We sell 1/18-scale radio-controlled cars and fit a micro servo to steer each one. We want our own position servo of the 9 g class for new cars and as a spare.

1. Volume: 100,000 a year. Works cost: US$1.60 at most, tooling apart.
2. Mass: 9 g with its lead.
3. At 5 V: 0.11 N m stalled, and 60° in 0.10 s unloaded. Working load: 0.37 kg at a horn hole 10 mm from the axis.
4. Travel: 90° to each side. It must survive a stall on 6 V, also at the end of its travel.
5. Free play at the 10 mm hole: 0.4 mm at most.
6. Mounting: it sits on two brackets 22.5 mm apart and 5 mm deep, open at one side. Two screws 28 mm apart pass through standard grommets, which need 4.2 mm seats with 3.2 mm entry slots from the outer ends.
7. Room: 13 mm wide, 38 mm long without the loose lead, 16 mm below the brackets' top face and 14 mm above it.
8. Output axis: 5 to 6 mm from the midpoint of the mounts, to suit the steering link.
9. Horn: standard 25-tooth micro spline of 4.8 mm, hub 2.5 mm deep, held by a 1.7 mm thread-forming screw.
10. Supply and signal: 4.8 to 6.0 V from the receiver; pulses of 1 to 2 ms at 50 Hz.
11. Lead: at least 150 mm free, with a keyed three-way plug for 0.64 mm pins at 2.54 mm. It must take a 10 N tug.
12. Use: dry, dusty ground, 0 to 45 °C.
13. Our returns desk must be able to open it with hand tools and change worn parts.

The maker should be a small-mechanism firm with its own toolroom, plastics, machining and press shops and an electronics line. Its suppliers should cover motors, sensors, cut and sintered gears, die castings, bearings, springs, fasteners, cable and printed film.

**Design reasoning**

**1. What the steering asks**

The working load is 0.37 kg × 9.81 × 0.010 m = 0.036 N m, a third of the stall torque. The hard case is a stall on 6 V. Motor torque rises with voltage, so the output then gives 0.11 × 6/5 = 0.132 N m. Teeth, stops and bearings are checked at that.

**2. An upright motor and four meshes**

An 8 mm brushed motor, 10 mm long, gives 0.9 mN m stalled and 22,000 rpm free at 5 V. The speed asked is 100 rpm, so the reduction can be 220:1 at most.

The motor stands upright. Lying down, it would need a crown gear, whose own end play would change the depth of that mesh. Upright, end play only slides spur teeth along each other.

Three meshes would save a gear. Split evenly, each takes 6:1, or 9:54 teeth, which on 6 mm centres means module 0.19. The last mesh would then bear over 100 MPa at the same width, and acetal yields at 65. Keeping the last mesh coarse asks 8:1 of the other two, at about module 0.15, where a centre error of 0.03 mm is a fifth of the module. Metal gears would carry the load, but the cost aim rules them out.

So there are four meshes: 9:47, 13:47, 9:31 and 7:23, together 214:1. The modules are 0.2, 0.2, 0.3 and 0.4, coarser as torque grows. At an assumed 87% a mesh, 0.9 mN m × 214 × 0.57 = 0.11 N m.

**3. Two shafts in an 11.4 mm case**

All wheels have a tip radius of 4.83 mm, which sets the case's width. They zigzag upward between two shafts 6.0 mm apart. Gears 1 and 3 turn on a steel pin. Gear 2 idles on the potentiometer's shaft, under the output gear. A third shaft would lengthen the case.

The potentiometer sits straight below the output and is keyed to it. Driven by a gear of its own, it would add that mesh's play to the reading. Here its shaft also steadies the output from below.

The output axis lies 5.35 mm off centre, and the motor fills the other end.

**4. Teeth for a 6 V stall**

- Output gear: the tooth force is 0.132 N m / 4.25 mm base radius = 31 N. At the tip, 27.8 N of it bends the tooth over 0.62 mm. 6 × 27.8 × 0.62 / (3.3 × 0.71²) = 62 MPa, less 6 MPa of radial compression, gives 56 MPa. Acetal yields at 65, but at only about 50 at 45 °C, so on a hot day the motor must be held to 5 V, which leaves 47 MPa.
- Gear 2's pinion would reach about 51 MPa by the same reckoning, and its wheel about 50, with the whole load at one tooth's tip. Moist nylon yields at about 45, so both rely on a second pair of teeth sharing the load. This gear is the weakest place in the train.
- The motor pinion and gear 2 are nylon; gears 1, 3 and the output are acetal. Unlike plastics wear each other less, so the three fast meshes are mixed. The last mesh is acetal on acetal, because its second pair can drop out when all play is taken up, and 56 MPa is beyond moist nylon.
- Pinions are shifted out and wheels in. This avoids undercut and keeps the wheels inside the case. All roots are fully rounded.

**5. Bearings without bearings**

The output's 4.85 mm journal runs in a moulded nylon collar with 0.08 mm of play. At a 6 V stall the tooth force and the horn's pull put about 35 N on it: 35 / (4.85 × 1.2) = 6 MPa. A ball bearing would run with less play, but the cost aim decides for the collar. The potentiometer's bush takes the rest of the tooth force, about 12 N, 4 mm below the gear. That puts 12 × 4 = 48 N mm on the 1.3 mm brass shaft, or 220 MPa, which is near the yield of half-hard brass.

The gear pin is 1 mm hardened steel, held at both ends. With 31 N on it 5.45 mm above the deck's pad and 1.85 mm below its upper seat, the moment is 43 N mm and the stress 440 MPa, well within a 60 HRC dowel, which yields above 1,500.

**6. Stops before the sensor runs out**

The potentiometer's track ends 105° to each side. A lug on the output gear meets stops under the roof at 100°, 10° beyond the commanded travel. They touch on 1.75 × 0.85 = 1.5 mm² at a radius of 3.9 mm, so a 6 V stall puts 0.132 / 0.0039 = 34 N, or 23 MPa, on them.

**7. A case in three storeys**

A cup with a lid would leave no way to solder a board under the motor. The middle case therefore carries everything: motor from below, potentiometer from above, pin in its deck. One cover closes the gears and one the board. Because one moulding seats motor, pin and potentiometer, their centres can stay within 0.03 mm. Moist nylon swells by about 0.6%, or 0.04 mm on 6 mm, so the mould must be sized for that state.

Four 1.2 × 16 mm screws clamp the stack and form their thread in the top case, 2.9 mm deep. Welding would be cheaper, but the returns desk must get in.

The covers and middle case are PA6, which takes thread-forming screws and serves as the output's bearing.

**8. Board and lead**

The 18.1 × 9.2 × 0.8 mm board hangs under motor and potentiometer on their solder joints, which saves wires. Its parts, not in the model yet, face the floor and may be at most 1.3 mm high. A controller times the pulse, reads the wiper and drives a four-transistor bridge; a stalled motor draws 0.7 A at 5 V. There is no regulator, again for cost.

The lead's three cores are soldered to pads. They are 28 AWG, 1.2 mm thick, and weigh 1.2 g; 26 AWG cores of 1.4 mm would weigh 1.6 g and bring the servo to 9.3 g. A soft strain relief, locked in the end wall, takes a tug before the solder does.

**Making 100,000 a year**

- Case parts, pinion and gears: injection moulded. The case walls have 0.6° of draft.
- Gears: in gears 1 to 3, bore and teeth are formed in the same mould half, so they run true. In the output gear, teeth, journal and spline are. Gate marks sit in dimples under the wheels.
- Shaft seats: formed by core pins lapped to size after the first shots.
- Strain relief: moulded onto the lead.
- Label: die cut from self-adhesive film.
- Board: etched, placed and reflowed.
- Bought: motor, potentiometer, dowel pin, screws, plug and cable.

**Putting it together**

1. Press the pinion on the motor's shaft, supporting the motor's rear end.
2. Press the motor into the middle case from below and the potentiometer from above.
3. Solder the lead to the board. Fit board and strain relief together, then solder tabs and legs.
4. Press in the gear pin.
5. Feed in 1.5 ms pulses and turn the potentiometer's shaft by hand until the motor stops; that is mid travel.
6. Drop on gears 1, 2 and 3. Press on the output gear with its lug at mid travel, and grease the teeth.
7. Lower the top case, fit the bottom case, drive the four screws and stick on the label.

For service, the same four screws free both covers. Once the potentiometer's shaft is secured against pulling out, the output gear can be pulled off it, and the other gears lift off.

**Check against the brief**

1. Volume: the processes suit it; mould cavities and assembly time are to be worked out. Cost: not costed, and to be priced before release; plastic gears, the moulded bearing, the shared shaft and the missing regulator serve it.
2. Mass: 8.9 g on the estimate (7.7 g of parts, 1.6 × (1.2/1.4)² = 1.2 g of cores); to be weighed. Only 0.1 g is to spare, and the estimate leaves out board parts and solder, which may use it up; the case must then be thinned.
3. Stall torque: 0.11 N m reckoned, with no margin; to be tested. Speed: 22,000 / 214 = 103 rpm, or 60° in 0.097 s before friction, which may take only 3%; to be tested. If either falls short, a stronger motor is needed. Working load: met, a third of stall.
4. Travel: met, 90° with stops at 100°. Stall on 6 V: to be tested; gear 2 holds only if a second pair of teeth shares the load, and the potentiometer's shaft is near its yield. Gear 2's two meshes must be made wider and the shaft of steel, and the firmware must hold the motor's mean voltage to 5 V, which takes a sixth off these stresses. There is no current limit, and even at a mean of 5 V a long stall would heat the motor with about 0.7 A × 5 V = 3.5 W. The firmware, still to be written, must therefore cut the drive back when the wiper stands still too long under drive, but never below what holds the working load, a third of stall; how soon is to be found by test at 45 °C, and full stall torque is there only briefly.
5. Play: estimated at 1.9°, or 0.33 mm; the journal's 0.08 mm also shifts the horn, so up to 0.41 mm: missed. The collar must be lapped closer, then tested.
6. Mounting: met; the body is 22.1 mm long between the brackets, the ears reach out 4.95 mm, and the 4.2 mm seats with 3.2 mm slots are 28 mm apart.
7. Room: met; 11.4 mm wide, 33.8 mm long, 13.8 mm below and 12.6 mm above.
8. Axis: met, 5.35 mm.
9. Horn: met; the spline stands 2.8 mm proud.
10. Supply and signal: the circuit is planned for them; the firmware is still to be written and tested.
11. Lead and plug: met, with about 160 mm free. Tug: to be tested.
12. Dust and heat: to be tested. The seams have no seals; if grit gets in, they must be added.
13. Opening: met, with four screws. Changing gears: not shown; nothing in the model holds the potentiometer's shaft down as the output gear is pulled off, so its supplier must secure it. Motor, potentiometer and board also need a soldering iron.

Limits and open questions:

- There is no clutch, so a crash that forces the horn past stall strips teeth. We must ask the buyer whether the steering link gives way first.
- More than 6 V harms the electronics.
- With all play taken up and the shafts 0.03 mm too far apart, the last mesh's contact ratio falls to 1.0, so the collar cannot be looser.

design.py (build123d, millimetres) builds the pieces and their assembly, and ends with product, the parts list, where each made piece names the folder of its shop programs. Its other words: bodies: what moves as one, the first standing still; joins: how the copies of a body hold; joints: a tree, each at 0 in the pose drawn; stops: copies that meet at the end of a range; couples: gears, screws, belts and cables; cables: drawn only; order: each copy with the way it comes from, and how far; show: about six seconds of the product at work; yearly: how many are made in a year; spec: the ratings, loads, sizes and flows of such a product; drives: what moves each axis; tools: tool points with their payload.

FILE: design.py
"""XP C1016 micro servo: a 9 g position servo with four plastic spur meshes."""

from math import atan, cos, degrees, hypot, pi, radians, sin, sqrt, tan

from build123d import *


# Case
LENGTH, WIDTH, HEIGHT = 22.1, 11.4, 23.6
CORNER_R, BOTTOM_R, EDGE_R, SMALL_R = 0.7, 0.3, 0.2, 0.12
LOW_SEAM, HIGH_SEAM = 7.2, 13.8
DRAFT = 0.6
WALL, INSIDE_R = 0.7, 0.3
PLAY, SPIGOT_PLAY, KEY_PLAY = 0.1, 0.03, 0.05  # a side: at seats and the tongue, at the top case's spigot, at lips and keys
# Core pins, and the cavity of the output's journal, are lapped to size after the first shots, so that these faces hold 0.01
RUN, PRESS = 0.03, 0.04  # on the diameter: running play and interference
CRUSH, CRUSH_R = 0.1, 0.25  # crush ribs stand this far into what they hold
LEAD_IN, FINE_LEAD_IN = 0.2, 0.1  # chamfers of seats and of the thin shafts

# Ears and roof
EAR_SPAN, EAR_TOP, EAR_R = 32, 15.7, 0.5
MOUNT_PITCH, MOUNT_D, MOUNT_SLOT = 28, 4.2, 3.2  # seats for micro servo grommets
RIB_W, RIB_TOE, RIB_TOP = 1.0, 0.7, 18.3
SHOULDER, SLOPE_X = 18.9, -6

# Shafts, all on the centre line
OUTPUT_X, CENTRES = 5.35, 6.0
PIN_X = OUTPUT_X - CENTRES

# Tower
TOWER_R, TOWER_TOP = 5.65, 22.7
TOWER_WALL, TOWER_CEILING, INNER_NOSE_X = 0.6, 22.1, -2.85
NECK_R, NECK_ANGLE = 12, 128
NOSE_X, NOSE_R, NOSE_FOOT = -3.25, 5, (-4.55, 20)
RING_D, RING_TOP, COLLAR_D, PIN_BOSS_D = 9.2, 23.2, 7.1, 2.35  # the boss stands as high as the ring

# Label and its frame
FRAME_X0, FRAME_X1, FRAME_W = -10.85, -3.35, 10.5
FRAME_FOOT, FRAME_TOP, FRAME_DRAFT = 18, 20.1, 6
FRAME_LUG_X, FRAME_LUG_Z, FRAME_LUG_W = -11, 18.7, 3.1
LABEL_X, LABEL_Z, LABEL_TILT = -7.75, 19.5, 11
LABEL_L, LABEL_W, LABEL_T, LABEL_R, LABEL_SINK, LABEL_PLAY = 5.1, 8.9, 0.2, 0.2, 0.3, 0.3
CORING_X, CORING_W, HAUNCH_X = -8.15, 8.8, -9.05  # under the label

# Gear train: module, teeth of the pinion, teeth of the wheel, shift in modules (pinion out, wheel in), the pinion's tip radius
MESHES = [(0.2, 9, 47, 0.45, 1.16), (0.2, 13, 47, 0.35, 1.56), (0.3, 9, 31, 0.3, 1.73), (0.4, 7, 23, 0.3, 1.89)]
# Contact ratios are 1.35, 1.40, 1.28 and 1.19; none falls under 1 with every play taken up and the seats 0.03 too far apart.
PRESSURE_ANGLE, WHEEL_TIP_R, BACKLASH = 22.5, 4.83, 0.03  # with the bearings' play, 1.9 degrees at the output
FLARE = 0.42  # in modules: how far a wheel's flank runs on below the pinion's reach before its root rounds
PINION_FLARE = 0.02  # the same under a pinion's base circle, in millimetres: it clears the wheel's tips
MOTOR_X = PIN_X - MESHES[0][0] * (MESHES[0][1] + MESHES[0][2]) / 2
DECK, GEAR_GAP, END_PLAY, STACK_PLAY = 13.6, 0.2, 0.15, 0.05
WHEEL_1_T, WHEEL_2_T, WHEEL_3_T, OUTPUT_T = 0.8, 0.8, 1.6, 3.3
GEAR_1_Z = DECK + GEAR_GAP
GEAR_2_Z = GEAR_1_Z + WHEEL_1_T + GEAR_GAP
GEAR_3_Z = GEAR_2_Z + WHEEL_2_T + GEAR_GAP
OUTPUT_Z = GEAR_3_Z + WHEEL_3_T + GEAR_GAP
GEAR_TOP = OUTPUT_Z + OUTPUT_T
SOCKET_Z = GEAR_TOP + GEAR_GAP
PINION_Z, PINION_L, PINION_GRIP = DECK + PLAY, 1.7, 1.2  # the pinion ends well under the teeth of gear 3
PIN_D, PIN_L, PIN_Z, PIN_PAD_D, PIN_PRESS = 1.0, 10, 12.4, 2.2, 0.01
GATES, GATE_CIRCLE_R, DIMPLE_D, DIMPLE_DEPTH = 3, 3.3, 1.1, 0.1  # each wheel's pin gates break off in dimples

# Output
SPLINE_D, SPLINE_ROOT_D, SPLINE_TEETH, SPLINE_TOP = 4.8, 4.4, 25, 26.4  # 25T micro servo horn spline
SPLINE_CHAMFER = 0.3
HORN_PILOT_D, HORN_PILOT_DEPTH = 1.2, 4  # for a 1.7 mm thread-forming horn screw
JOURNAL_D, JOURNAL_PLAY, JOURNAL_TOP, THRUST_D = 4.85, 0.08, 23.5, 5.8
HUB_D, RIM_D, WEB_T = 3.2, 5.3, 1.4
TRAVEL, OVERTRAVEL = 90, 10  # to each side: the commanded travel, and from there to the stop; the wiper's track ends at 105
LUG_ANGLE, LUG_R, STOP_ANGLE = 36, 4.8, 22
HORN_REACH = 10  # to the outer hole of the horn that the user fits

# Case screws
SCREW_D, SCREW_L, SCREW_THREAD, SCREW_PITCH, SCREW_INSET = 1.2, 16, 5, 0.35, 1.3
HEAD_D, HEAD_H, CROSS_L, CROSS_W, CROSS_DEPTH = 1.8, 0.5, 1.1, 0.25, 0.4
CLEAR_D, PILOT_D, PILOT_DEPTH, BOSS_R = 1.35, 0.95, 3.5, 1.3
NOTCH_R, NOTCH_H = 1.0, 0.7

# Motor
MOTOR_D, MOTOR_FLAT, MOTOR_L, MOTOR_CHAMFER, CAP_L = 8, 7.65, 10, 0.9, 1.2
MOTOR_BOSS_D, MOTOR_BOSS_L, MOTOR_SHAFT_D, KNURL_H, KNURL_RIBS = 2.6, 0.5, 0.7, 0.05, 8
MAGNET_D, ARMATURE_D, ARMATURE_L, POLE_W, SHOE_T, COMMUTATOR_D = 5.8, 5.5, 5.5, 1.8, 0.5, 1.5
TAB_W, TAB_T, TAB_PITCH = 0.7, 0.2, 5.4
MOTOR_Z = DECK - MOTOR_BOSS_L - PLAY

# Potentiometer
POT_D, POT_T, POT_TAIL, POT_TAIL_W, POT_Z = 8.3, 3.0, 4.6, 6.0, 13.3
POT_BUSH_D, POT_SPIGOT_L, POT_COLLAR_D, POT_PRESS = 3.6, 1.2, 2.0, 0.08
POT_SHAFT_D, POT_SHAFT_TOP, POT_FLAT, POT_FLAT_L = 1.3, 21.4, 1.0, 2.8
LEG_W, LEG_T, LEG_PITCH, LEG_X = 0.6, 0.25, 2.2, 1.25

# Middle case
ROOM_W, LIP_T, LIP_H, SLEEVE_T, SEAT_CHAMFER = 8.6, 0.6, 1.0, 0.7, 0.8
SPIGOT_H, WELL_L, DECK_T, SEAT_FLOOR, LEG_SLOT_L, LEG_SLOT_W = 0.6, 15.4, 1.0, 1.6, 5.9, 1.0
SEAT_Z = POT_Z - POT_T
ROOM_TOP = SEAT_Z - SEAT_FLOOR

# Board
BOARD_X0, BOARD_X1, BOARD_W, BOARD_T, BOARD_CHAMFERS = -9.5, 8.6, 9.2, 0.8, (2.5, 1.6)
BOARD_TOP = MOTOR_Z - MOTOR_L
BOSS_HOLE_D, TAB_HOLE_D, LEG_HOLE_D, TAIL_L = 2.8, 1.1, 0.8, 0.7
PAD_X, PAD_PITCH = 3.4, 1.9  # the lead's bared cores lie flat on three pads
LEDGE_W, LEDGE_D, LEDGE_GAP, LEDGE_XS = 0.7, 1.0, 0.2, (-6.25, 0.75, 6.25)  # the ledges stand where the board's edges carry no parts

# Lead and strain relief
CORE_D, LEAD_Z = 1.2, 4.5
# Points and headings of the middle core as it leaves the servo
LEAD_RISE = [((23, 0.4, 6.1), (1, 0.14, 0.28)), ((29, 1.3, 7.4), (1, 0.16, 0.2)), ((37, 2.7, 9), (1, 0.2, 0.2))]
COIL_X, COIL_R, COIL_TURNS, COIL_PITCH, PLUG_X = 60, 7, 2.5, 4.6, 51  # the rest of the lead lies coiled
FLANGE_T, FLANGE_W, FLANGE_H = 1.2, 7.8, 4.8
BOOT_L, BOOT_ROOT, BOOT_TIP, BOOT_R = 5.5, (6.8, 3.6), (5.3, 2.2), 0.8
THROAT_W, THROAT_H, KEEPER_T, KEEPER_W, KEEPER_LEAD_IN = 5.4, 2.8, 1.2, 6.0, 0.4
PEG_L, PEG_W, SQUEEZE, CORE_WEB = 1.1, 3.4, 0.15, 0.8  # the throat plugs onto the middle case's peg and is squeezed between the cases
KEEPER_X = LENGTH / 2 - WALL - PLAY - KEEPER_T

# Plug: three sockets at 2.54 for 0.64 square pins, with the key rib of a J-type servo plug
PLUG_L, PLUG_W, PLUG_T, PLUG_PITCH, PLUG_FRONT = 14, 7.9, 2.6, 2.54, 0.8
KEY_W, KEY_T, KEY_L, WINDOW_L = 0.7, 1.0, 9, 2.5
CONTACT_W, CONTACT_L, CRIMP_L, SOCKET_W, LANCE_H, CONTACT_PLAY = 1.6, 6, 4, 0.64, 0.4, 0.05

ON_BASE = (Align.CENTER, Align.CENTER, Align.MIN)
HANGING = (Align.CENTER, Align.CENTER, Align.MAX)
ALONG = (Align.MIN, Align.CENTER, Align.CENTER)
FROM_BELOW = (180, 0, 0)
SCREW_GRID = (LENGTH - 2 * SCREW_INSET, WIDTH - 2 * SCREW_INSET, 2, 2)
TAB_SPOTS = [(MOTOR_X, side * TAB_PITCH / 2) for side in (-1, 1)]
LEG_SPOTS = [(LEG_X, k * LEG_PITCH) for k in (-1, 0, 1)]
CORE_SPOTS = [(PAD_X, k * PAD_PITCH) for k in (-1, 0, 1)]
PLUG_PLACE = Location((PLUG_X, 0, PLUG_T / 2), (0, 0, 180))
FRAME_PLANE = Plane(Location((LABEL_X, 0, LABEL_Z), (0, -LABEL_TILT, 0)))


def level(z):
    return Plane.XY.offset(z)


def polar(radius, angle):
    return Vector(radius, 0).rotate(Axis.Z, angle)


def drafted(outline, z0, z1, angle=DRAFT):
    """A prism that has the outline at z0 and narrows toward z1."""
    way = Vector(0, 0, z1 - z0).normalized()
    with BuildPart(mode=Mode.PRIVATE) as prism:
        extrude(Pos(Z=z0) * outline, abs(z1 - z0), dir=way)
        draft(prism.faces() - prism.faces().filter_by(Plane.XY), Plane((0, 0, z0), z_dir=way), angle)
    return prism.part


def rounded_outline(x0, x1, width, radius):
    with BuildSketch(mode=Mode.PRIVATE) as outline:
        with Locations(((x0 + x1) / 2, 0)):
            RectangleRounded(x1 - x0, width, radius)
    return outline.sketch


def gear_outline(module, teeth, shift, tip, flare, reach=0.0):
    """Involute teeth with fully rounded, tangent roots. A tooth points along +x, so wheels of odd counts mesh as drawn.

    The involute begins at reach along the line of action from the base circle; under it the flank runs straight on by flare.
    """
    alpha, step = radians(PRESSURE_ANGLE), 360 / teeth
    base = module * teeth / 2 * cos(alpha)
    thickness = module * (pi / 2 + 2 * shift * tan(alpha)) - BACKLASH / 2
    half = thickness / (module * teeth) + tan(alpha) - alpha
    first, last = reach / base, sqrt(tip ** 2 - base ** 2) / base
    rolls = [sqrt(first ** 2 + (last ** 2 - first ** 2) * share) for share in (0, 0.1, 0.35, 0.65, 1)]

    def point(roll, side, turn):
        return polar(base * hypot(1, roll), turn + side * degrees(half - roll + atan(roll)))

    def heading(roll, side, turn):
        return polar(1, turn + side * degrees(half - roll))

    def foot(side, turn):
        return point(first, side, turn) - heading(first, side, turn) * flare

    with BuildSketch(mode=Mode.PRIVATE) as outline:
        with BuildLine():
            for turn in (k * step for k in range(teeth)):
                for side in (-1, 1):
                    Spline([point(roll, side, turn) for roll in rolls], tangents=[heading(roll, side, turn) for roll in (first, last)])
                    Line(foot(side, turn), point(first, side, turn))
                ThreePointArc(point(last, -1, turn), polar(tip, turn), point(last, 1, turn))
                TangentArc(foot(1, turn), foot(-1, turn + step), tangent=-heading(first, 1, turn))
        make_face()
    return outline.sketch


def pinion_outline(mesh):
    module, teeth, _, shift, tip = mesh
    return gear_outline(module, teeth, shift, tip, PINION_FLARE)


def wheel_outline(mesh):
    module, pinion, teeth, shift, pinion_tip = mesh
    alpha = radians(PRESSURE_ANGLE)
    reach = module * (pinion + teeth) / 2 * sin(alpha) - sqrt(pinion_tip ** 2 - (module * pinion / 2 * cos(alpha)) ** 2)
    return gear_outline(module, teeth, -shift, WHEEL_TIP_R, FLARE * module, reach)


def gate_dimples():
    """In a wheel's underside."""
    with BuildPart(mode=Mode.PRIVATE) as dimples:
        with PolarLocations(GATE_CIRCLE_R, GATES):
            Cone(DIMPLE_D / 2, DIMPLE_D / 2 - DIMPLE_DEPTH, DIMPLE_DEPTH, align=ON_BASE)
    return dimples.part


def sector(inner, outer, start, end):
    with BuildSketch(mode=Mode.PRIVATE) as outline:
        with BuildLine():
            for radius in (inner, outer):
                CenterArc((0, 0), radius, start, end - start)
            for angle in (start, end):
                Line(polar(inner, angle), polar(outer, angle))
        make_face()
    return outline.sketch


def corner_patches(radius):
    """Four patches that reach from the case's corners to an arc round each screw."""
    size = 2 * (SCREW_INSET + radius)
    with BuildSketch(mode=Mode.PRIVATE) as patches:
        with GridLocations(LENGTH, WIDTH, 2, 2):
            RectangleRounded(size, size, radius)
    return patches.sketch


def mouth_outline(inset=0.0):
    """The opening of the top and bottom cases, between their four screw bosses."""
    bosses = corner_patches(BOSS_R + inset)
    with BuildSketch(mode=Mode.PRIVATE) as outline:
        Rectangle(LENGTH - 2 * (WALL + inset), WIDTH - 2 * (WALL + inset))
        add(bosses, mode=Mode.SUBTRACT)
        corners = [v for v in outline.vertices() if max(abs(v.X) - LENGTH / 2, abs(v.Y) - WIDTH / 2) > -WALL - inset - 0.01]
        fillet(corners, INSIDE_R)
    return outline.sketch


def tower_outline(inset, nose_x):
    """The teardrop: a circle round the output, and two hollow arcs that run to the nose."""
    axis = Vector(OUTPUT_X, 0)
    centre, blend = axis + polar(TOWER_R + NECK_R, NECK_ANGLE), axis + polar(TOWER_R - inset, NECK_ANGLE)
    nose_y = centre.Y - sqrt((NECK_R + inset) ** 2 - (nose_x - centre.X) ** 2)
    with BuildSketch(mode=Mode.PRIVATE) as outline:
        with BuildLine():
            CenterArc(axis, TOWER_R - inset, -NECK_ANGLE, 2 * NECK_ANGLE)
            for side in (-1, 1):
                RadiusArc((blend.X, side * blend.Y), (nose_x, side * nose_y), side * (NECK_R + inset))
            Line((nose_x, -nose_y), (nose_x, nose_y))
        make_face()
    return outline.sketch


def pot_outline(body=0.0, tail=0.0):
    """Round about the shaft, with a narrower tail that carries the legs and keys it; each grown by so much a side."""
    with BuildSketch(mode=Mode.PRIVATE) as outline:
        Circle(POT_D / 2 + body)
        Rectangle(POT_TAIL + tail, POT_TAIL_W + 2 * tail, align=(Align.MAX, Align.CENTER))
        fillet(outline.vertices().group_by(Axis.X)[0], EDGE_R + tail)
    return outline.sketch


def motor_flat():
    """What the flat takes off the motor's round, on the side of the case's end wall."""
    with BuildSketch(mode=Mode.PRIVATE) as flat:
        with Locations((MOTOR_D / 2 - MOTOR_FLAT, 0)):
            Rectangle(MOTOR_D, MOTOR_D, align=(Align.MAX, Align.CENTER))
    return flat.sketch


def crush_rib(length):
    """A round rib from z = 0 up, with a lead-in at its upper end."""
    with BuildPart(mode=Mode.PRIVATE) as rib:
        Cylinder(CRUSH_R, length, align=ON_BASE)
        chamfer(rib.edges().group_by(Axis.Z)[-1], LEAD_IN)
    return rib.part


def lead_section():
    """The ribbon of three cores, in the plane of the case's end."""
    with BuildSketch(mode=Mode.PRIVATE) as ribbon:
        with GridLocations(CORE_D, 0, 3, 1):
            Circle(CORE_D / 2)
        Rectangle(2 * CORE_D, CORE_WEB)
    return Plane.YZ * ribbon.sketch


def lead_notch():
    """The notch for the strain relief, in the plane of the case's end."""
    half, sill = THROAT_W / 2, LEAD_Z - THROAT_H / 2
    with BuildSketch(Plane.YZ.offset(LENGTH / 2), mode=Mode.PRIVATE) as notch:
        Polygon((-half, sill), (half, sill), (half + PLAY, LOW_SEAM), (-half - PLAY, LOW_SEAM), align=None)
    return notch.sketch


def upper_edges(part, above):
    """The edges along the top of a drafted body's walls."""
    walls = part.faces().filter_by(lambda face: 0 < face.normal_at().Z < 0.2)
    return [edge for edge in walls.edges() if min(corner.Z for corner in edge.vertices()) > above]


def label_frame():
    with BuildPart() as frame:
        add(drafted(rounded_outline(FRAME_X0, FRAME_X1, FRAME_W, CORNER_R), FRAME_FOOT, FRAME_TOP, FRAME_DRAFT))
        split(bisect_by=FRAME_PLANE, keep=Keep.BOTTOM)
        fillet(upper_edges(frame.part, RIB_TOP), SMALL_R)
        # In the middle of its low end a sloping lug runs out to the case's end wall
        with BuildSketch(Plane.XZ):
            Polygon((FRAME_LUG_X, FRAME_FOOT), (FRAME_X0 + EDGE_R, FRAME_FOOT), (FRAME_X0 + EDGE_R, SHOULDER), (FRAME_LUG_X, FRAME_LUG_Z), align=None)
        extrude(amount=FRAME_LUG_W / 2, both=True)
        with BuildSketch(FRAME_PLANE.offset(-LABEL_SINK)):
            RectangleRounded(LABEL_L + LABEL_PLAY, LABEL_W + LABEL_PLAY, LABEL_R)
        extrude(amount=2 * LABEL_SINK, taper=-LABEL_TILT - 3 * DRAFT, mode=Mode.SUBTRACT)
    return frame.part


def gear_tower():
    """The teardrop with its swept nose, the two rings round the output and the boss over the gear pin."""
    with BuildPart() as tower:
        add(drafted(tower_outline(0, NOSE_FOOT[0] - SMALL_R), HIGH_SEAM, TOWER_TOP))
        with BuildSketch(Plane.XZ):
            with BuildLine():
                RadiusArc((NOSE_X, RING_TOP), NOSE_FOOT, NOSE_R)
                Polyline(NOSE_FOOT, (LABEL_X, NOSE_FOOT[1]), (LABEL_X, RING_TOP), (NOSE_X, RING_TOP))
            make_face()
        extrude(amount=WIDTH, both=True, mode=Mode.SUBTRACT)
        fillet(tower.edges().filter_by(lambda edge: edge.center().Z > FRAME_TOP), SMALL_R)
        split(bisect_by=level(RIB_TOP), keep=Keep.TOP)
        for x, diameter, top in ((OUTPUT_X, RING_D, RING_TOP), (OUTPUT_X, COLLAR_D, HEIGHT), (PIN_X, PIN_BOSS_D, RING_TOP)):
            with Locations((x, 0, TOWER_CEILING)):
                Cylinder(diameter / 2, top - TOWER_CEILING, align=ON_BASE)
        fillet([face.outer_wire().edge() for face in tower.faces().filter_by(Plane.XY) if face.center().Z > TOWER_TOP], SMALL_R)
    return tower.part


def gear_room():
    """The hollow of the top case."""
    end = LENGTH / 2
    with BuildPart() as coring:
        add(drafted(rounded_outline(CORING_X, FRAME_X1 - WALL, CORING_W, CORNER_R), EAR_TOP, FRAME_TOP))
        split(bisect_by=FRAME_PLANE.offset(-LABEL_SINK - WALL), keep=Keep.BOTTOM)
        fillet(coring.faces().sort_by(Axis.Z)[-1].edges(), INSIDE_R)

    with BuildPart() as room:
        add(drafted(mouth_outline(), HIGH_SEAM, SHOULDER))
        with BuildSketch(Plane.XZ):
            Polygon((-end, HIGH_SEAM), (end, HIGH_SEAM), (end, SHOULDER - WALL), (SLOPE_X, SHOULDER - WALL),
                    (HAUNCH_X, RIB_TOP - WALL), (-end, EAR_TOP), align=None)
        extrude(amount=WIDTH, both=True, mode=Mode.INTERSECT)
        add(drafted(tower_outline(TOWER_WALL, INNER_NOSE_X), HIGH_SEAM, TOWER_CEILING))
        fillet(room.edges().group_by(Axis.Z)[-1], EDGE_R)
        add(coring.part)
        # The side walls are eased beside the wheels on the pin
        with Locations((PIN_X, 0, HIGH_SEAM)):
            radius, rise = WIDTH / 2 - TOWER_WALL, OUTPUT_Z + GEAR_GAP - HIGH_SEAM
            Cone(radius, radius - rise * tan(radians(DRAFT)), rise, align=ON_BASE)
        # Two stops for the output's lug, and the pad that holds the gear pin
        face = TRAVEL + OVERTRAVEL + LUG_ANGLE / 2
        for start in (face, -face - STOP_ANGLE):
            stop = sector(THRUST_D / 2 + END_PLAY, TOWER_R, start, start + STOP_ANGLE)
            extrude(Pos(OUTPUT_X, 0, SOCKET_Z) * stop, TOWER_TOP - SOCKET_Z, dir=(0, 0, 1), mode=Mode.SUBTRACT)
        with Locations((PIN_X, 0, SOCKET_Z)):
            Cylinder(PIN_PAD_D / 2, TOWER_TOP - SOCKET_Z, align=ON_BASE, mode=Mode.SUBTRACT)
    return room.part


def make_top_case():
    end, tip, bearing_r = LENGTH / 2, EAR_SPAN / 2, (JOURNAL_D + JOURNAL_PLAY) / 2
    with BuildPart() as case:
        # Roof, with the ribs' slope at both ends
        add(drafted(rounded_outline(-tip, tip, WIDTH, EAR_R), HIGH_SEAM, FRAME_TOP))
        with BuildSketch(Plane.XZ):
            Polygon((-EAR_SPAN, HIGH_SEAM), (EAR_SPAN, HIGH_SEAM), (EAR_SPAN, EAR_TOP), (tip - RIB_TOE, EAR_TOP), (end + EDGE_R, RIB_TOP),
                    (end - EDGE_R, SHOULDER), (SLOPE_X, SHOULDER), (-end, RIB_TOP), (RIB_TOE - tip, EAR_TOP), (-EAR_SPAN, EAR_TOP), align=None)
        extrude(amount=WIDTH, both=True, mode=Mode.INTERSECT)
        fillet(upper_edges(case.part, EAR_TOP - EDGE_R), EDGE_R)
        # Ears between the ribs, with their slotted holes
        with BuildSketch(level(EAR_TOP)):
            with GridLocations(EAR_SPAN, 0, 2, 1):
                Rectangle(EAR_SPAN - LENGTH, WIDTH - 2 * RIB_W)
        extrude(amount=FRAME_TOP - EAR_TOP, taper=-DRAFT, mode=Mode.SUBTRACT)
        with BuildSketch(level(HIGH_SEAM)) as slots:
            with GridLocations(MOUNT_PITCH, 0, 2, 1):
                Circle(MOUNT_D / 2)
            with GridLocations(EAR_SPAN, 0, 2, 1):
                Rectangle(EAR_SPAN - MOUNT_PITCH, MOUNT_SLOT)
            fillet(slots.vertices().filter_by(lambda corner: MOUNT_PITCH / 2 < abs(corner.X) < tip and abs(corner.Y) > RIB_W), EDGE_R)
        extrude(amount=EAR_TOP - HIGH_SEAM, mode=Mode.SUBTRACT)
        rims = case.edges(Select.LAST).filter_by(lambda edge: edge.center().Z > EAR_TOP - EDGE_R and abs(edge.center().Y) <= MOUNT_D / 2)
        fillet(rims.filter_by(lambda edge: abs(edge.center().X) < tip - EDGE_R), SMALL_R)
        add(label_frame())
        add(gear_tower())
        # Gear room, output bearing, pin socket and screw pilots
        add(gear_room(), mode=Mode.SUBTRACT)
        with Locations(Location((OUTPUT_X, 0, TOWER_CEILING), FROM_BELOW)):
            CounterSinkHole(bearing_r, bearing_r + LEAD_IN, HEIGHT - TOWER_CEILING, 90)
        with Locations(Location((PIN_X, 0, SOCKET_Z), FROM_BELOW)):
            CounterSinkHole(PIN_D / 2, PIN_D / 2 + FINE_LEAD_IN, PIN_Z + PIN_L + END_PLAY - SOCKET_Z, 90)
        with Locations(Location((0, 0, HIGH_SEAM), FROM_BELOW)), GridLocations(*SCREW_GRID):
            CounterSinkHole(PILOT_D / 2, CLEAR_D / 2, PILOT_DEPTH, 90)
    return case.part


def motor_seat():
    """Open below. Its flat lets the motor in one way only, before the four crush ribs grip; the boss is pressed into the pilot."""
    seat_r, pilot_r, flat_x = MOTOR_D / 2 + PLAY, (MOTOR_BOSS_D - PRESS) / 2, MOTOR_D / 2 - MOTOR_FLAT - KEY_PLAY
    taper = (MOTOR_Z - LOW_SEAM) * tan(radians(DRAFT))
    with BuildPart() as seat:
        with BuildSketch(Plane.XZ):
            Polygon((0, LOW_SEAM), (seat_r + taper + FINE_LEAD_IN, LOW_SEAM), (seat_r + taper, LOW_SEAM + LEAD_IN), (seat_r, MOTOR_Z - SEAT_CHAMFER),
                    (seat_r - SEAT_CHAMFER, MOTOR_Z), (pilot_r + FINE_LEAD_IN, MOTOR_Z), (pilot_r, MOTOR_Z + FINE_LEAD_IN), (pilot_r, DECK), (0, DECK), align=None)
        revolve(axis=Axis.Z)
        with BuildSketch(Plane.XZ):
            Polygon((-MOTOR_D, LOW_SEAM), (flat_x - LEAD_IN, LOW_SEAM), (flat_x, ROOM_TOP), (flat_x, DECK), (-MOTOR_D, DECK), align=None)
        extrude(amount=MOTOR_D, both=True, mode=Mode.SUBTRACT)
        with Locations(Location((0, 0, MOTOR_Z), FROM_BELOW)), PolarLocations(MOTOR_D / 2 + CRUSH_R - CRUSH, 4, start_angle=45):
            add(crush_rib(MOTOR_Z - SEAT_Z), mode=Mode.SUBTRACT)
    return seat.part


def pot_seat():
    """Open above. Body and bush are pressed into two bores in line, onto a floor that bears the push of fitting a horn."""
    body_r, bush_r, top = (POT_D - POT_PRESS) / 2, (POT_BUSH_D - PRESS) / 2, HIGH_SEAM + SPIGOT_H
    with BuildPart() as seat:
        extrude(Pos(Z=SEAT_Z) * pot_outline(-POT_PRESS / 2, KEY_PLAY), DECK - SEAT_Z, dir=(0, 0, 1))
        with BuildSketch(Plane.XZ):
            Polygon((0, ROOM_TOP), (bush_r, ROOM_TOP), (bush_r, SEAT_Z - FINE_LEAD_IN), (bush_r + FINE_LEAD_IN, SEAT_Z), (bush_r, POT_Z),
                    (body_r, POT_Z), (body_r + FINE_LEAD_IN, DECK), (body_r + FINE_LEAD_IN, top), (0, top), align=None)
        revolve(axis=Axis.Z)
        with Locations((LEG_X - OUTPUT_X, 0, ROOM_TOP)):
            Box(LEG_SLOT_W, LEG_SLOT_L, SEAT_FLOOR, align=ON_BASE)
    return seat.part


def make_middle_case():
    with BuildPart() as case:
        add(drafted(rounded_outline(-LENGTH / 2, LENGTH / 2, WIDTH, CORNER_R), LOW_SEAM, HIGH_SEAM))
        # Spigot for the top case, with the gear deck sunk between its two ends
        extrude(Pos(Z=HIGH_SEAM) * mouth_outline(SPIGOT_PLAY), SPIGOT_H, dir=(0, 0, 1))
        chamfer(case.edges().group_by(Axis.Z)[-1], LEAD_IN)
        with Locations((0, 0, DECK)):
            Box(WELL_L, WIDTH - 2 * WALL, HEIGHT, align=ON_BASE, mode=Mode.SUBTRACT)
        with Locations((PIN_X, 0, DECK)):
            Cylinder(PIN_PAD_D / 2, GEAR_GAP, align=ON_BASE)
        # Lips that locate the bottom case at its walls and bosses
        with BuildSketch(level(LOW_SEAM)):
            add(mouth_outline(KEY_PLAY))
            Rectangle(LENGTH, WIDTH - 2 * (WALL + KEY_PLAY + LIP_T), mode=Mode.SUBTRACT)
        extrude(amount=-LIP_H)
        chamfer(case.edges().group_by(Axis.Z)[0].filter_by(lambda e: abs(e.center().Y) > WIDTH / 2 - WALL - LIP_T), LEAD_IN)
        # Tongue that closes the bottom case's notch, and the peg that carries the strain relief
        with Locations(((LENGTH - PEG_L) / 2, 0, LOW_SEAM)):
            Box(PEG_L, THROAT_W, LOW_SEAM - LEAD_Z - FLANGE_H / 2, align=HANGING)
            Box(PEG_L, PEG_W, LOW_SEAM - LEAD_Z - THROAT_H / 2, align=HANGING)
        chamfer(case.edges().group_by(Axis.Z)[0], LEAD_IN)
        # Open room beside the motor's sleeve, and the two seats
        sleeve_r = MOTOR_D / 2 + PLAY + SLEEVE_T
        with BuildSketch(mode=Mode.PRIVATE) as room:
            SlotCenterPoint(((MOTOR_X + OUTPUT_X) / 2, 0), (OUTPUT_X, 0), ROOM_W)
            with Locations((MOTOR_X, 0)):
                Circle(sleeve_r, mode=Mode.SUBTRACT)
            fillet(room.vertices().filter_by(lambda corner: corner.X < PIN_X and abs(corner.Y) > PIN_PAD_D), INSIDE_R)
        add(drafted(room.sketch, LOW_SEAM, ROOM_TOP), mode=Mode.SUBTRACT)
        add([Pos(X=MOTOR_X) * motor_seat(), Pos(X=OUTPUT_X) * pot_seat()], mode=Mode.SUBTRACT)
        # Coring to both sides of the pin's web
        x0, x1 = MOTOR_X + MOTOR_D / 2 - SLEEVE_T, OUTPUT_X - POT_TAIL - KEY_PLAY - SLEEVE_T
        with BuildSketch(mode=Mode.PRIVATE) as coring:
            with Locations(((x0 + x1) / 2, 0)):
                Rectangle(x1 - x0, POT_D)
                Rectangle(x1 - x0, PIN_PAD_D, mode=Mode.SUBTRACT)
            with Locations((MOTOR_X, 0)):
                Circle(sleeve_r + PLAY, mode=Mode.SUBTRACT)
            fillet(coring.vertices(), INSIDE_R)
        add([drafted(pocket, ROOM_TOP, DECK - DECK_T) for pocket in coring.faces()], mode=Mode.SUBTRACT)
        # Pin seat and screw holes
        with Locations((PIN_X, 0, GEAR_1_Z)):
            CounterSinkHole((PIN_D - PIN_PRESS) / 2, PIN_D / 2 + FINE_LEAD_IN, GEAR_1_Z - PIN_Z, 90)
        with Locations((0, 0, HIGH_SEAM)), GridLocations(*SCREW_GRID):
            Hole(CLEAR_D / 2, HIGH_SEAM - LOW_SEAM)
    return case.part


def make_bottom_case():
    with BuildPart() as room:
        add(drafted(mouth_outline(), LOW_SEAM, WALL))
        fillet(room.edges().group_by(Axis.Z)[0], EDGE_R)
        # The floor steps up over the screw heads, and six ledges catch the board in a knock
        extrude(corner_patches(NOTCH_R + WALL), NOTCH_H + WALL, dir=(0, 0, 1), mode=Mode.SUBTRACT)
        with Locations(*[(x, side * (WIDTH / 2 - WALL)) for x in LEDGE_XS for side in (-1, 1)]):
            Box(LEDGE_W, 2 * LEDGE_D, BOARD_TOP - BOARD_T - LEDGE_GAP, align=ON_BASE, mode=Mode.SUBTRACT)

    with BuildPart() as case:
        add(drafted(rounded_outline(-LENGTH / 2, LENGTH / 2, WIDTH, CORNER_R), LOW_SEAM, 0))
        fillet(case.edges().group_by(Axis.Z)[0], BOTTOM_R)
        extrude(corner_patches(NOTCH_R), NOTCH_H, dir=(0, 0, 1), mode=Mode.SUBTRACT)
        add(room.part, mode=Mode.SUBTRACT)
        # Notch for the strain relief, open to the seam
        extrude(lead_notch(), WALL + INSIDE_R, dir=(-1, 0, 0), mode=Mode.SUBTRACT)
        with Locations((0, 0, LOW_SEAM)), GridLocations(*SCREW_GRID):
            Hole(CLEAR_D / 2, LOW_SEAM)
    return case.part


def make_label():
    with BuildPart() as label:
        with BuildSketch():
            RectangleRounded(LABEL_L, LABEL_W, LABEL_R)
        extrude(amount=LABEL_T)
    return label.part


def compound_gear(wheel, wheel_t, pinion, height, bore):
    """A wheel with the next mesh's pinion standing on it."""
    with BuildPart() as gear:
        extrude(wheel_outline(wheel), wheel_t, dir=(0, 0, 1))
        extrude(Pos(Z=wheel_t) * pinion_outline(pinion), height - wheel_t, dir=(0, 0, 1))
        with Locations(Rotation(FROM_BELOW)):
            CounterSinkHole(bore / 2, bore / 2 + FINE_LEAD_IN, height, 90)
        add(gate_dimples(), mode=Mode.SUBTRACT)
    return gear.part


def make_first_gear():
    return compound_gear(MESHES[0], WHEEL_1_T, MESHES[1], GEAR_3_Z - GEAR_1_Z - STACK_PLAY, PIN_D + RUN)


def make_second_gear():
    return compound_gear(MESHES[1], WHEEL_2_T, MESHES[2], OUTPUT_Z - GEAR_2_Z - PLAY, POT_SHAFT_D + RUN)


def make_third_gear():
    return compound_gear(MESHES[2], WHEEL_3_T, MESHES[3], SOCKET_Z - GEAR_3_Z - END_PLAY, PIN_D + RUN)


def make_motor_pinion():
    """Its blind bore stops on the shaft's end."""
    with BuildPart() as pinion:
        extrude(pinion_outline(MESHES[0]), PINION_L, dir=(0, 0, 1))
        with Locations(Rotation(FROM_BELOW)):
            CounterSinkHole(MOTOR_SHAFT_D / 2, MOTOR_SHAFT_D / 2 + FINE_LEAD_IN, PINION_GRIP, 90)
    return pinion.part


def keyed_bore():
    """Round at its mouth, with a ramp to the flat further in. Round and flat grip the shaft over their whole length."""
    radius, flat, depth = (POT_SHAFT_D - PRESS) / 2, POT_FLAT - (POT_SHAFT_D + PRESS) / 2, POT_SHAFT_TOP - OUTPUT_Z
    ramp = depth - POT_FLAT_L + PLAY
    with BuildPart() as bore:
        with BuildSketch(Plane.XZ):
            Polygon((0, 0), (radius + FINE_LEAD_IN, 0), (radius, FINE_LEAD_IN), (radius, depth), (0, depth), align=None)
        revolve(axis=Axis.Z)
        with BuildSketch(Plane.XZ):
            Polygon((flat + INSIDE_R, ramp), (POT_SHAFT_D, ramp), (POT_SHAFT_D, depth), (flat, depth), (flat, ramp + INSIDE_R), align=None)
        extrude(amount=POT_SHAFT_D, both=True, mode=Mode.SUBTRACT)
    return bore.part


def make_output_gear():
    thrust, journal, top = TOWER_CEILING - END_PLAY - OUTPUT_Z, JOURNAL_TOP - OUTPUT_Z, SPLINE_TOP - OUTPUT_Z
    with BuildPart() as spline:
        step, flank_r = 180 / SPLINE_TEETH, (SPLINE_D + SPLINE_ROOT_D) / 4
        with BuildSketch(level(journal)):
            with BuildLine():
                for k in range(2 * SPLINE_TEETH):
                    turn, radius = k * step, (SPLINE_D, SPLINE_ROOT_D)[k % 2] / 2
                    ThreePointArc(polar(flank_r, turn - step / 2), polar(radius, turn), polar(flank_r, turn + step / 2))
            make_face()
        extrude(amount=top - journal)
        with Locations((0, 0, top)):
            Cone(SPLINE_D / 2 - SPLINE_CHAMFER + top, SPLINE_D / 2 - SPLINE_CHAMFER, top, align=HANGING, mode=Mode.INTERSECT)

    with BuildPart() as gear:
        # Wheel, thrust collar and journal; the stop lug stands on the teeth that never mesh
        extrude(wheel_outline(MESHES[3]), OUTPUT_T, dir=(0, 0, 1))
        with BuildSketch():
            Circle(THRUST_D / 2)
            add(sector(JOURNAL_D / 2, LUG_R, -LUG_ANGLE / 2, LUG_ANGLE / 2))
        extrude(amount=thrust)
        with Locations((0, 0, thrust)):
            Cylinder(JOURNAL_D / 2, journal - thrust, align=ON_BASE)
        add(spline.part)
        with Locations((0, 0, top)):
            CounterSinkHole(HORN_PILOT_D / 2, HORN_PILOT_D / 2 + FINE_LEAD_IN, HORN_PILOT_DEPTH, 90)
        # Coring, and the bore for the potentiometer's shaft
        with BuildSketch():
            Circle(RIM_D / 2)
            Circle(HUB_D / 2, mode=Mode.SUBTRACT)
        extrude(amount=OUTPUT_T - WEB_T, mode=Mode.SUBTRACT)
        fillet(gear.edges().filter_by_position(Axis.Z, OUTPUT_T - WEB_T - 0.01, OUTPUT_T - WEB_T + 0.01), INSIDE_R)
        add([keyed_bore(), gate_dimples()], mode=Mode.SUBTRACT)
    return gear.part


def make_strain_relief():
    """It is moulded onto the lead. Its origin is where the middle core passes the case's outer face."""
    groove = WALL + PLAY
    with BuildPart() as keeper:  # behind the case's wall
        with BuildSketch(Plane.YZ.offset(-groove)):
            RectangleRounded(KEEPER_W, FLANGE_H, BOOT_R)
        extrude(amount=-KEEPER_T)
        with BuildSketch(Plane.XZ):
            with Locations((-groove, -FLANGE_H / 2)):
                RegularPolygon(KEEPER_LEAD_IN, 4)
        extrude(amount=KEEPER_W, both=True, mode=Mode.SUBTRACT)

    with BuildPart() as relief:
        with BuildSketch(Plane.YZ):
            RectangleRounded(FLANGE_W, FLANGE_H, BOOT_R)
        extrude(amount=FLANGE_T)
        fillet(relief.edges().group_by(Axis.X)[-1], INSIDE_R)
        for x, size in ((FLANGE_T, BOOT_ROOT), (FLANGE_T + BOOT_L, BOOT_TIP)):
            with BuildSketch(Plane.YZ.offset(x)):
                RectangleRounded(*size, BOOT_R)
        loft()
        fillet(relief.edges().group_by(Axis.X)[-1], SMALL_R)
        # Lead-in under the flange, throat in the case's notch, and the socket for the peg
        with BuildSketch(Plane.XZ):
            with Locations((0, -FLANGE_H / 2)):
                RegularPolygon(KEEPER_LEAD_IN, 4)
        extrude(amount=FLANGE_W, both=True, mode=Mode.SUBTRACT)
        with Locations((0, 0, FLANGE_H / 2)):
            Box(groove, THROAT_W, (FLANGE_H + THROAT_H) / 2 + SQUEEZE, align=(Align.MAX, Align.CENTER, Align.MAX))
        add(keeper.part)
        with Locations((-PEG_L / 2, 0, THROAT_H / 2 + SQUEEZE)):
            Box(PEG_L - PLAY, PEG_W - PLAY, FLANGE_H, align=ON_BASE, mode=Mode.SUBTRACT)
        extrude(lead_section(), FLANGE_T + BOOT_L, dir=(1, 0, 0), both=True, mode=Mode.SUBTRACT)
    return relief.part


def make_control_board():
    """The bare board. It is fitted with its parts facing the floor."""
    with BuildPart() as board:
        with BuildSketch() as outline:
            with Locations(((BOARD_X0 + BOARD_X1) / 2, 0)):
                Rectangle(BOARD_X1 - BOARD_X0, BOARD_W)
            for end, size in zip((0, -1), BOARD_CHAMFERS):
                chamfer(outline.vertices().group_by(Axis.X)[end], size)
            for spots, diameter in (([(MOTOR_X, 0)], BOSS_HOLE_D), (TAB_SPOTS, TAB_HOLE_D), (LEG_SPOTS, LEG_HOLE_D)):
                with Locations(*spots):
                    Circle(diameter / 2, mode=Mode.SUBTRACT)
        extrude(amount=BOARD_T)
    return board.part


def make_motor_can():
    """Can, magnet and front bush, with the front face at z = 0."""
    with BuildPart() as can:
        Cylinder(MOTOR_D / 2, MOTOR_L - CAP_L, align=HANGING)
        chamfer(can.edges().group_by(Axis.Z)[-1], MOTOR_CHAMFER)
        extrude(motor_flat(), MOTOR_L, dir=(0, 0, -1), mode=Mode.SUBTRACT)
        Cylinder(MOTOR_BOSS_D / 2, MOTOR_BOSS_L, align=ON_BASE)
        with Locations((0, 0, -CAP_L)):
            Cylinder(MAGNET_D / 2, MOTOR_L, align=HANGING, mode=Mode.SUBTRACT)
        Hole((MOTOR_SHAFT_D + RUN) / 2, MOTOR_L)
    return can.part


def make_motor_end_cap():
    """It holds the rear bush and the two brush tabs; its outer face is at z = 0."""
    with BuildPart() as cap:
        Cylinder(MOTOR_D / 2, CAP_L, align=ON_BASE)
        extrude(motor_flat(), CAP_L, dir=(0, 0, 1), mode=Mode.SUBTRACT)
        Cylinder(MOTOR_BOSS_D / 2, MOTOR_BOSS_L, align=HANGING)
        with Locations((0, 0, CAP_L)):
            Hole((MOTOR_SHAFT_D + RUN) / 2, CAP_L)
        with GridLocations(0, TAB_PITCH, 1, 2):
            Box(TAB_W, TAB_T, CAP_L, align=ON_BASE, mode=Mode.SUBTRACT)
    return cap.part


def make_motor_tab():
    """A solder tab, with the brush leaf that reaches in to the commutator."""
    with BuildPart() as tab:
        with Locations((0, 0, CAP_L + TAB_W)):
            Box(TAB_W, TAB_T, TAB_W + CAP_L + BOARD_T + TAIL_L, align=HANGING)
            Box(TAB_W, (TAB_PITCH - COMMUTATOR_D - RUN) / 2, TAB_T, align=(Align.CENTER, Align.MIN, Align.MAX))
        chamfer(tab.edges().filter_by(Axis.Y).group_by(Axis.Z)[0], LEAD_IN)
    return tab.part


def make_motor_rotor():
    """Shaft knurled for the pinion, three-pole armature and commutator."""
    top, stack = PINION_Z + PINION_GRIP - MOTOR_Z, -CAP_L - 2 * GEAR_GAP
    with BuildPart() as rotor:
        with BuildSketch(level(stack)):
            Circle(ARMATURE_D / 2)
            Circle(ARMATURE_D / 2 - SHOE_T, mode=Mode.SUBTRACT)
            with PolarLocations(ARMATURE_D / 2, 3, start_angle=60):
                Rectangle(POLE_W, SHOE_T, mode=Mode.SUBTRACT)
            with PolarLocations(0, 3):
                Rectangle(ARMATURE_D / 2 - SHOE_T / 2, POLE_W, align=(Align.MIN, Align.CENTER))
        extrude(amount=-ARMATURE_L)
        with Locations((0, 0, -MOTOR_L / 2)):
            Cylinder(COMMUTATOR_D / 2, MOTOR_L - 2 * CAP_L - PLAY)
        with Locations((0, 0, top)):
            Cylinder(MOTOR_SHAFT_D / 2, top + MOTOR_L - PLAY, align=HANGING)
        chamfer(rotor.edges().group_by(Axis.Z)[-1], FINE_LEAD_IN / 2)
        with BuildSketch(level(top - LEAD_IN)):
            Circle(MOTOR_SHAFT_D / 2 + KNURL_H)
            with PolarLocations(MOTOR_SHAFT_D / 2 + KNURL_H, KNURL_RIBS):
                RegularPolygon(2 * KNURL_H, 4, mode=Mode.SUBTRACT)
        extrude(amount=2 * LEAD_IN - PINION_GRIP)
    return rotor.part


def make_potentiometer():
    """Body, three legs and the bush that runs through it, with the body's upper face at z = 0."""
    with BuildPart() as pot:
        extrude(pot_outline(), POT_T, dir=(0, 0, -1))
        chamfer(pot.edges().group_by(Axis.Z)[0], FINE_LEAD_IN)
        with Locations((0, 0, DECK - POT_Z)):
            Cylinder(POT_BUSH_D / 2, DECK - SEAT_Z + POT_SPIGOT_L, align=HANGING)
            chamfer(pot.edges().group_by(Axis.Z)[0], FINE_LEAD_IN)
            Hole((POT_COLLAR_D + RUN) / 2, DECK - SEAT_Z)
        with Locations(*[(x - OUTPUT_X, y, -POT_T) for x, y in LEG_SPOTS]):
            Box(LEG_T, 2 * LEG_W, SEAT_Z - BOARD_TOP, align=HANGING)
            Box(LEG_T, LEG_W, SEAT_Z - BOARD_TOP + BOARD_T + TAIL_L, align=HANGING)
        chamfer(pot.edges().filter_by(Axis.X).group_by(Axis.Z)[0], LEAD_IN)
    return pot.part


def make_potentiometer_shaft():
    """Its shoulder carries gear 2 and its flat keys the output gear."""
    with BuildPart() as shaft:
        with Locations((0, 0, -POT_T)):
            Cylinder(POT_COLLAR_D / 2, GEAR_2_Z - SEAT_Z, align=ON_BASE)
        Cylinder(POT_SHAFT_D / 2, POT_SHAFT_TOP - POT_Z, align=ON_BASE)
        with Locations((POT_FLAT - POT_SHAFT_D / 2, 0, POT_SHAFT_TOP - POT_Z)):
            Box(POT_SHAFT_D, POT_SHAFT_D, POT_FLAT_L, align=(Align.MIN, Align.CENTER, Align.MAX), mode=Mode.SUBTRACT)
        chamfer(shaft.edges().group_by(Axis.Z)[-1], FINE_LEAD_IN)
    return shaft.part


def make_gear_pin():
    with BuildPart() as pin:
        Cylinder(PIN_D / 2, PIN_L, align=ON_BASE)
        chamfer(pin.edges().filter_by(GeomType.CIRCLE), FINE_LEAD_IN)
    return pin.part


def make_case_screw():
    with BuildPart() as screw:
        Cylinder(HEAD_D / 2, HEAD_H, align=ON_BASE)
        fillet(screw.edges().group_by(Axis.Z)[-1], EDGE_R)
        Cylinder(SCREW_D / 2, SCREW_L, align=HANGING)
        chamfer(screw.edges().group_by(Axis.Z)[0], LEAD_IN)
        with BuildSketch(level(HEAD_H)):
            Rectangle(CROSS_L, CROSS_W)
            Rectangle(CROSS_W, CROSS_L)
        extrude(amount=-CROSS_DEPTH, mode=Mode.SUBTRACT)
    return screw.part


def make_plug_shell():
    """The cores enter at x = 0 and the receiver's pins at the far end."""
    with BuildPart() as shell:
        Box(PLUG_L, PLUG_W, PLUG_T, align=ALONG)
        chamfer(shell.edges().group_by(Axis.X)[-1], INSIDE_R)
        with Locations((PLUG_L - KEY_L - INSIDE_R, (PLUG_W + KEY_W) / 2, (KEY_T - PLUG_T) / 2)):
            Box(KEY_L, KEY_W, KEY_T, align=ALONG)
        with GridLocations(0, PLUG_PITCH, 1, 3):
            Box(PLUG_L - PLUG_FRONT, CONTACT_W + CONTACT_PLAY, CONTACT_W + CONTACT_PLAY, align=ALONG, mode=Mode.SUBTRACT)
            Box(PLUG_L, SOCKET_W + INSIDE_R, SOCKET_W + INSIDE_R, align=ALONG, mode=Mode.SUBTRACT)
            with Locations((PLUG_L - PLUG_FRONT - CONTACT_L, 0, PLUG_T / 2)):
                Box(WINDOW_L, CONTACT_W + CONTACT_PLAY, PLUG_T, align=ALONG, mode=Mode.SUBTRACT)
    return shell.part


def make_plug_contact():
    """Socket, latching lance and crimp barrel."""
    with BuildPart() as contact:
        Box(CONTACT_L, CONTACT_W, CONTACT_W, align=ALONG)
        with Locations((WINDOW_L / 2, 0, 0)):
            Box(CONTACT_L, SOCKET_W, SOCKET_W, align=ALONG, mode=Mode.SUBTRACT)
        with BuildSketch(Plane.XZ):
            Polygon((0, CONTACT_W / 2), (WINDOW_L - INSIDE_R, CONTACT_W / 2), (0, CONTACT_W / 2 + LANCE_H), align=None)
        extrude(amount=SOCKET_W / 2, both=True)
        with BuildSketch(Plane.YZ):
            Circle((CONTACT_W - CONTACT_PLAY) / 2)
            Circle(CORE_D / 2, mode=Mode.SUBTRACT)
        extrude(amount=-CRIMP_L)
    return contact.part


def core_way(side):
    """One core's 180 mm from its pad, through the strain relief and round the coil, to its contact; side is -1, 0 or 1."""
    pad = ["case", [PAD_X, side * PAD_PITCH, BOARD_TOP + CORE_D / 2], [1, 0, 0]]
    way = [((KEEPER_X, 0, LEAD_Z), (1, 0, 0)), ((LENGTH / 2 + FLANGE_T + BOOT_L - CORE_D, 0, LEAD_Z), (1, 0, 0)), *LEAD_RISE]
    for turn in range(0, round(360 * COIL_TURNS) + 1, 45):
        out, left = polar(1, turn), COIL_TURNS - turn / 360
        drift = -COIL_PITCH / (2 * pi * COIL_R) if 0 < left < COIL_TURNS else 0
        way.append(((COIL_X + COIL_R * out.Y, COIL_PITCH * left, PLUG_T / 2 + COIL_R * (1 + out.X)), (out.X, drift, -out.Y)))
    points = [["case", [x, y + side * CORE_D, z], list(heading)] for (x, y, z), heading in way]
    return [pad] + points + [["case", [PLUG_X - depth, side * PLUG_PITCH, PLUG_T / 2], [-1, 0, 0]] for depth in (0, PLUG_L - PLUG_FRONT - CONTACT_L)]

if __name__ == "__main__":
    screw, contact, tab = make_case_screw(), make_plug_contact(), make_motor_tab()
    screw_places = [place * Location((0, 0, NOTCH_H), FROM_BELOW) for place in GridLocations(*SCREW_GRID)]
    contact_places = [PLUG_PLACE * Location((PLUG_L - PLUG_FRONT - CONTACT_L, k * PLUG_PITCH, 0)) for k in (-1, 0, 1)]
    assembly = Compound(children=[
        Location((0, 0, 0)) * make_middle_case(),  # Middle case-1
        Location((0, 0, 0)) * make_top_case(),  # Top case-1
        Location((0, 0, 0)) * make_bottom_case(),  # Bottom case-1
        FRAME_PLANE.offset(-LABEL_SINK).location * make_label(),  # Label-1
        Location((MOTOR_X, 0, MOTOR_Z)) * make_motor_can(),  # Motor can-1
        Location((MOTOR_X, 0, BOARD_TOP)) * make_motor_end_cap(),  # Motor end cap-1
        *[Location((*spot, BOARD_TOP), (0, 0, 180 * k)) * tab for k, spot in enumerate(TAB_SPOTS)],  # Motor tab
        Location((MOTOR_X, 0, MOTOR_Z)) * make_motor_rotor(),  # Motor rotor-1
        Location((MOTOR_X, 0, PINION_Z)) * make_motor_pinion(),  # Motor pinion-1
        Location((PIN_X, 0, PIN_Z)) * make_gear_pin(),  # Gear pin-1
        Location((PIN_X, 0, GEAR_1_Z)) * make_first_gear(),  # First gear-1
        Location((OUTPUT_X, 0, GEAR_2_Z)) * make_second_gear(),  # Second gear-1
        Location((PIN_X, 0, GEAR_3_Z)) * make_third_gear(),  # Third gear-1
        Location((OUTPUT_X, 0, OUTPUT_Z)) * make_output_gear(),  # Output gear-1
        Location((OUTPUT_X, 0, POT_Z)) * make_potentiometer(),  # Potentiometer-1
        Location((OUTPUT_X, 0, POT_Z)) * make_potentiometer_shaft(),  # Potentiometer shaft-1
        Location((0, 0, BOARD_TOP), FROM_BELOW) * make_control_board(),  # Control board-1
        Location((LENGTH / 2, 0, LEAD_Z)) * make_strain_relief(),  # Strain relief-1
        *[place * screw for place in screw_places],  # Case screw
        PLUG_PLACE * make_plug_shell(),  # Plug shell-1
        *[place * contact for place in contact_places],  # Plug contact
    ])

UP, DOWN = [0, 0, 1], [0, 0, -1]
CASE_BLACK = "#34383c plastic"
MOTOR = "brushed DC motor 8 x 10 with a flat, 5 V, 22000 rpm, 0.9 mN m and 0.7 A stalled, knurled shaft"
POTENTIOMETER = "servo potentiometer 5 kohm linear, 210 degrees"
PLUG = "servo plug, 3-way 2.54 mm, keyed, 6 V 3 A"
TABS = [f"Motor tab-{k}" for k in (1, 2)]
CONTACTS = [f"Plug contact-{k}" for k in (1, 2, 3)]
STALL_TORQUE = 0.11  # N m
RATIOS = [-wheel / pinion for _, pinion, wheel, *_ in MESHES]

product = {
    "name": "XP C1016 micro servo",
    "yearly": 100000,
    "pieces": {
        "Top case": {"folder": "top_case", "material": "PA6", "finish": CASE_BLACK},
        "Middle case": {"folder": "middle_case", "material": "PA6", "finish": CASE_BLACK},
        "Bottom case": {"folder": "bottom_case", "material": "PA6", "finish": CASE_BLACK},
        "Label": {"folder": "label", "material": "PET", "finish": "#3f6fc4 plastic"},
        "Motor pinion": {"folder": "motor_pinion", "material": "PA6", "finish": "white plastic"},
        "First gear": {"folder": "first_gear", "material": "acetal (POM)", "finish": "white plastic"},
        "Second gear": {"folder": "second_gear", "material": "PA6", "finish": "white plastic"},
        "Third gear": {"folder": "third_gear", "material": "acetal (POM)", "finish": "white plastic"},
        "Output gear": {"folder": "output_gear", "material": "acetal (POM)", "finish": "white plastic"},
        "Strain relief": {"folder": "strain_relief", "material": "TPE", "finish": "#2b2e31 rubber"},
        "Control board": {"folder": "control_board", "material": "FR4", "finish": "green"},
        "Motor can": {"bought": MOTOR, "material": "steel", "finish": "zinc steel", "grams": 1.65},
        "Motor end cap": {"bought": MOTOR, "material": "PA6", "finish": "black plastic", "grams": 0.1},
        "Motor tab": {"bought": MOTOR, "material": "phosphor bronze", "finish": "tin"},
        "Motor rotor": {"bought": MOTOR, "material": "steel", "finish": "copper", "grams": 0.75},
        "Potentiometer": {"bought": POTENTIOMETER, "material": "PBT-GF30", "finish": "#2f9a55 plastic", "grams": 0.42},
        "Potentiometer shaft": {"bought": POTENTIOMETER, "material": "brass", "finish": "brass", "grams": 0.18},
        "Gear pin": {"bought": "hardened dowel pin ISO 8734 1 x 10, 60 HRC", "material": "bearing steel 100Cr6", "finish": "steel"},
        "Case screw": {"bought": "thread-forming pan head screw PA1.2 x 16, cross recess", "material": "steel", "finish": "zinc steel", "grams": 0.14,
                       "threads": [{"male": True, "d": SCREW_D, "pitch": -SCREW_PITCH, "from": [0, 0, SCREW_THREAD - SCREW_L], "to": [0, 0, -SCREW_L]}]},
        "Plug shell": {"bought": PLUG, "material": "PA6", "finish": "black plastic", "grams": 0.22},
        "Plug contact": {"bought": PLUG, "material": "phosphor bronze", "finish": "gold", "grams": 0.06},
    },
    "bodies": {
        "case": ["Middle case-1"],
        "output": ["Output gear-1", "Potentiometer shaft-1"],
        "third gear": ["Third gear-1"],
        "second gear": ["Second gear-1"],
        "first gear": ["First gear-1"],
        "rotor": ["Motor rotor-1", "Motor pinion-1"],
    },
    "joins": [
        ["Motor can-1", "Middle case-1", "press"],
        ["Potentiometer-1", "Middle case-1", "press"],
        ["Gear pin-1", "Middle case-1", "press"],
        ["Strain relief-1", "Middle case-1", "press"],
        ["Motor pinion-1", "Motor rotor-1", "press"],
        ["Output gear-1", "Potentiometer shaft-1", "press"],
        *[["Control board-1", terminal, "solder"] for terminal in (*TABS, "Potentiometer-1")],
        ["Label-1", "Top case-1", "glue"],
    ],
    "joints": [
        {"name": "output", "type": "hinge", "on": "case", "moves": "output", "at": [OUTPUT_X, 0, TOWER_TOP], "axis": UP, "range": [-TRAVEL, TRAVEL]},
        {"name": "third gear", "type": "hinge", "on": "case", "moves": "third gear", "at": [PIN_X, 0, GEAR_3_Z], "axis": UP},
        # Gear 2 idles on the potentiometer's shaft; its angle is counted from the case
        {"name": "second gear", "type": "hinge", "on": "case", "moves": "second gear", "at": [OUTPUT_X, 0, GEAR_2_Z], "axis": UP},
        {"name": "first gear", "type": "hinge", "on": "case", "moves": "first gear", "at": [PIN_X, 0, GEAR_1_Z], "axis": UP},
        {"name": "rotor", "type": "hinge", "on": "case", "moves": "rotor", "at": [MOTOR_X, 0, MOTOR_Z], "axis": UP},
    ],
    "stops": [{"joint": "output", "at": side * (TRAVEL + OVERTRAVEL), "between": ["Output gear-1", "Top case-1"]} for side in (-1, 1)],
    "couples": [
        {"follows": "third gear", "drive": "output", "ratio": RATIOS[3], "between": ["Third gear-1", "Output gear-1"]},
        {"follows": "second gear", "drive": "third gear", "ratio": RATIOS[2], "between": ["Second gear-1", "Third gear-1"]},
        {"follows": "first gear", "drive": "second gear", "ratio": RATIOS[1], "between": ["First gear-1", "Second gear-1"]},
        {"follows": "rotor", "drive": "first gear", "ratio": RATIOS[0], "between": ["Motor pinion-1", "First gear-1"]},
    ],
    # 214:1 in four meshes: 22000 rpm gives 60 degrees in 0.10 s, and 0.9 mN m at 57% gives 0.11 N m stalled.
    "drives": [{"joint": "output", "by": ["Motor can-1", "Motor rotor-1"], "rated": round(STALL_TORQUE / 3, 3), "peak": STALL_TORQUE, "speed": 600, "brake": False}],
    "tools": [{"on": "Output gear-1", "at": [OUTPUT_X, HORN_REACH, SPLINE_TOP], "payload_kg": 0.37}],
    # Supply: 4.8 to 6 V from the receiver over the red and black cores (28 AWG, 1.4 A), 0.7 A at stall.
    # Logic rail: 4.2 to 5.4 V from the supply through the board's diode (150 mA), 3 mA for the controller and the potentiometer.
    # Motor: a bridge of four MOSFETs (SiA449DJ over SiA462DJ, tracks for 1.3 A), through its two tabs in the board.
    # Potentiometer: the controller's analogue input, through its three legs in the board.
    # Signal: 1 to 2 ms pulses at 50 Hz over the white core. No brake or stop button: without pulses the bridge is off.
    "cables": [{"d": CORE_D, "finish": finish, "through": core_way(side)} for side, finish in ((1, "black plastic"), (0, "#c0281e plastic"), (-1, "#e4e0d8 plastic"))],
    # The lead comes with its plug and moulded strain relief on, and is soldered to the board before both go in together.
    "order": [
        {"put": ["Middle case-1"]},
        {"group": "motor", "steps": [{"put": ["Motor can-1", "Motor end cap-1", "Motor rotor-1", *TABS]}, {"put": ["Motor pinion-1"], "from": UP, "travel": 4}]},
        {"put": ["@motor"], "from": DOWN, "travel": 18},
        {"put": ["Potentiometer-1", "Potentiometer shaft-1"], "from": UP, "travel": 14},
        {"put": ["Control board-1", "Strain relief-1"], "from": DOWN, "travel": 24},
        {"put": ["Gear pin-1"], "from": UP, "travel": 10},
        {"put": ["First gear-1"], "from": UP, "travel": 15},
        {"put": ["Second gear-1"], "from": UP, "travel": 19},
        {"put": ["Third gear-1"], "from": UP, "travel": 23},
        {"put": ["Output gear-1"], "from": UP, "travel": 28},
        {"put": ["Top case-1"], "from": UP, "travel": 42},
        {"put": ["Bottom case-1"], "from": DOWN, "travel": 36},
        {"put": [f"Case screw-{k}" for k in (1, 2, 3, 4)], "from": DOWN, "travel": 56},
        {"put": ["Label-1"], "from": list(FRAME_PLANE.z_dir), "travel": 50},
        {"put": ["Plug shell-1", *CONTACTS], "from": UP, "travel": 10},
    ],
    "show": [
        {"move": {"output": 60}, "seconds": 1},
        {"move": {"output": -60}, "seconds": 1.3},
        {"move": {"output": TRAVEL}, "seconds": 1.3},
        {"move": {"output": -TRAVEL}, "seconds": 1.5},
        {"move": {"output": 0}, "seconds": 1},
    ],
    "spec": {
        "grams": 9,  # with the lead, whose three cores weigh about 1.2 g
        "size": [None, WIDTH, SPLINE_TOP],
        "mates": [["Top case-1", f"holes {MOUNT_PITCH}"]],
        "volts": 5,
        "loads": [{"joint": "output", "newton_metres": STALL_TORQUE}],
    },
}
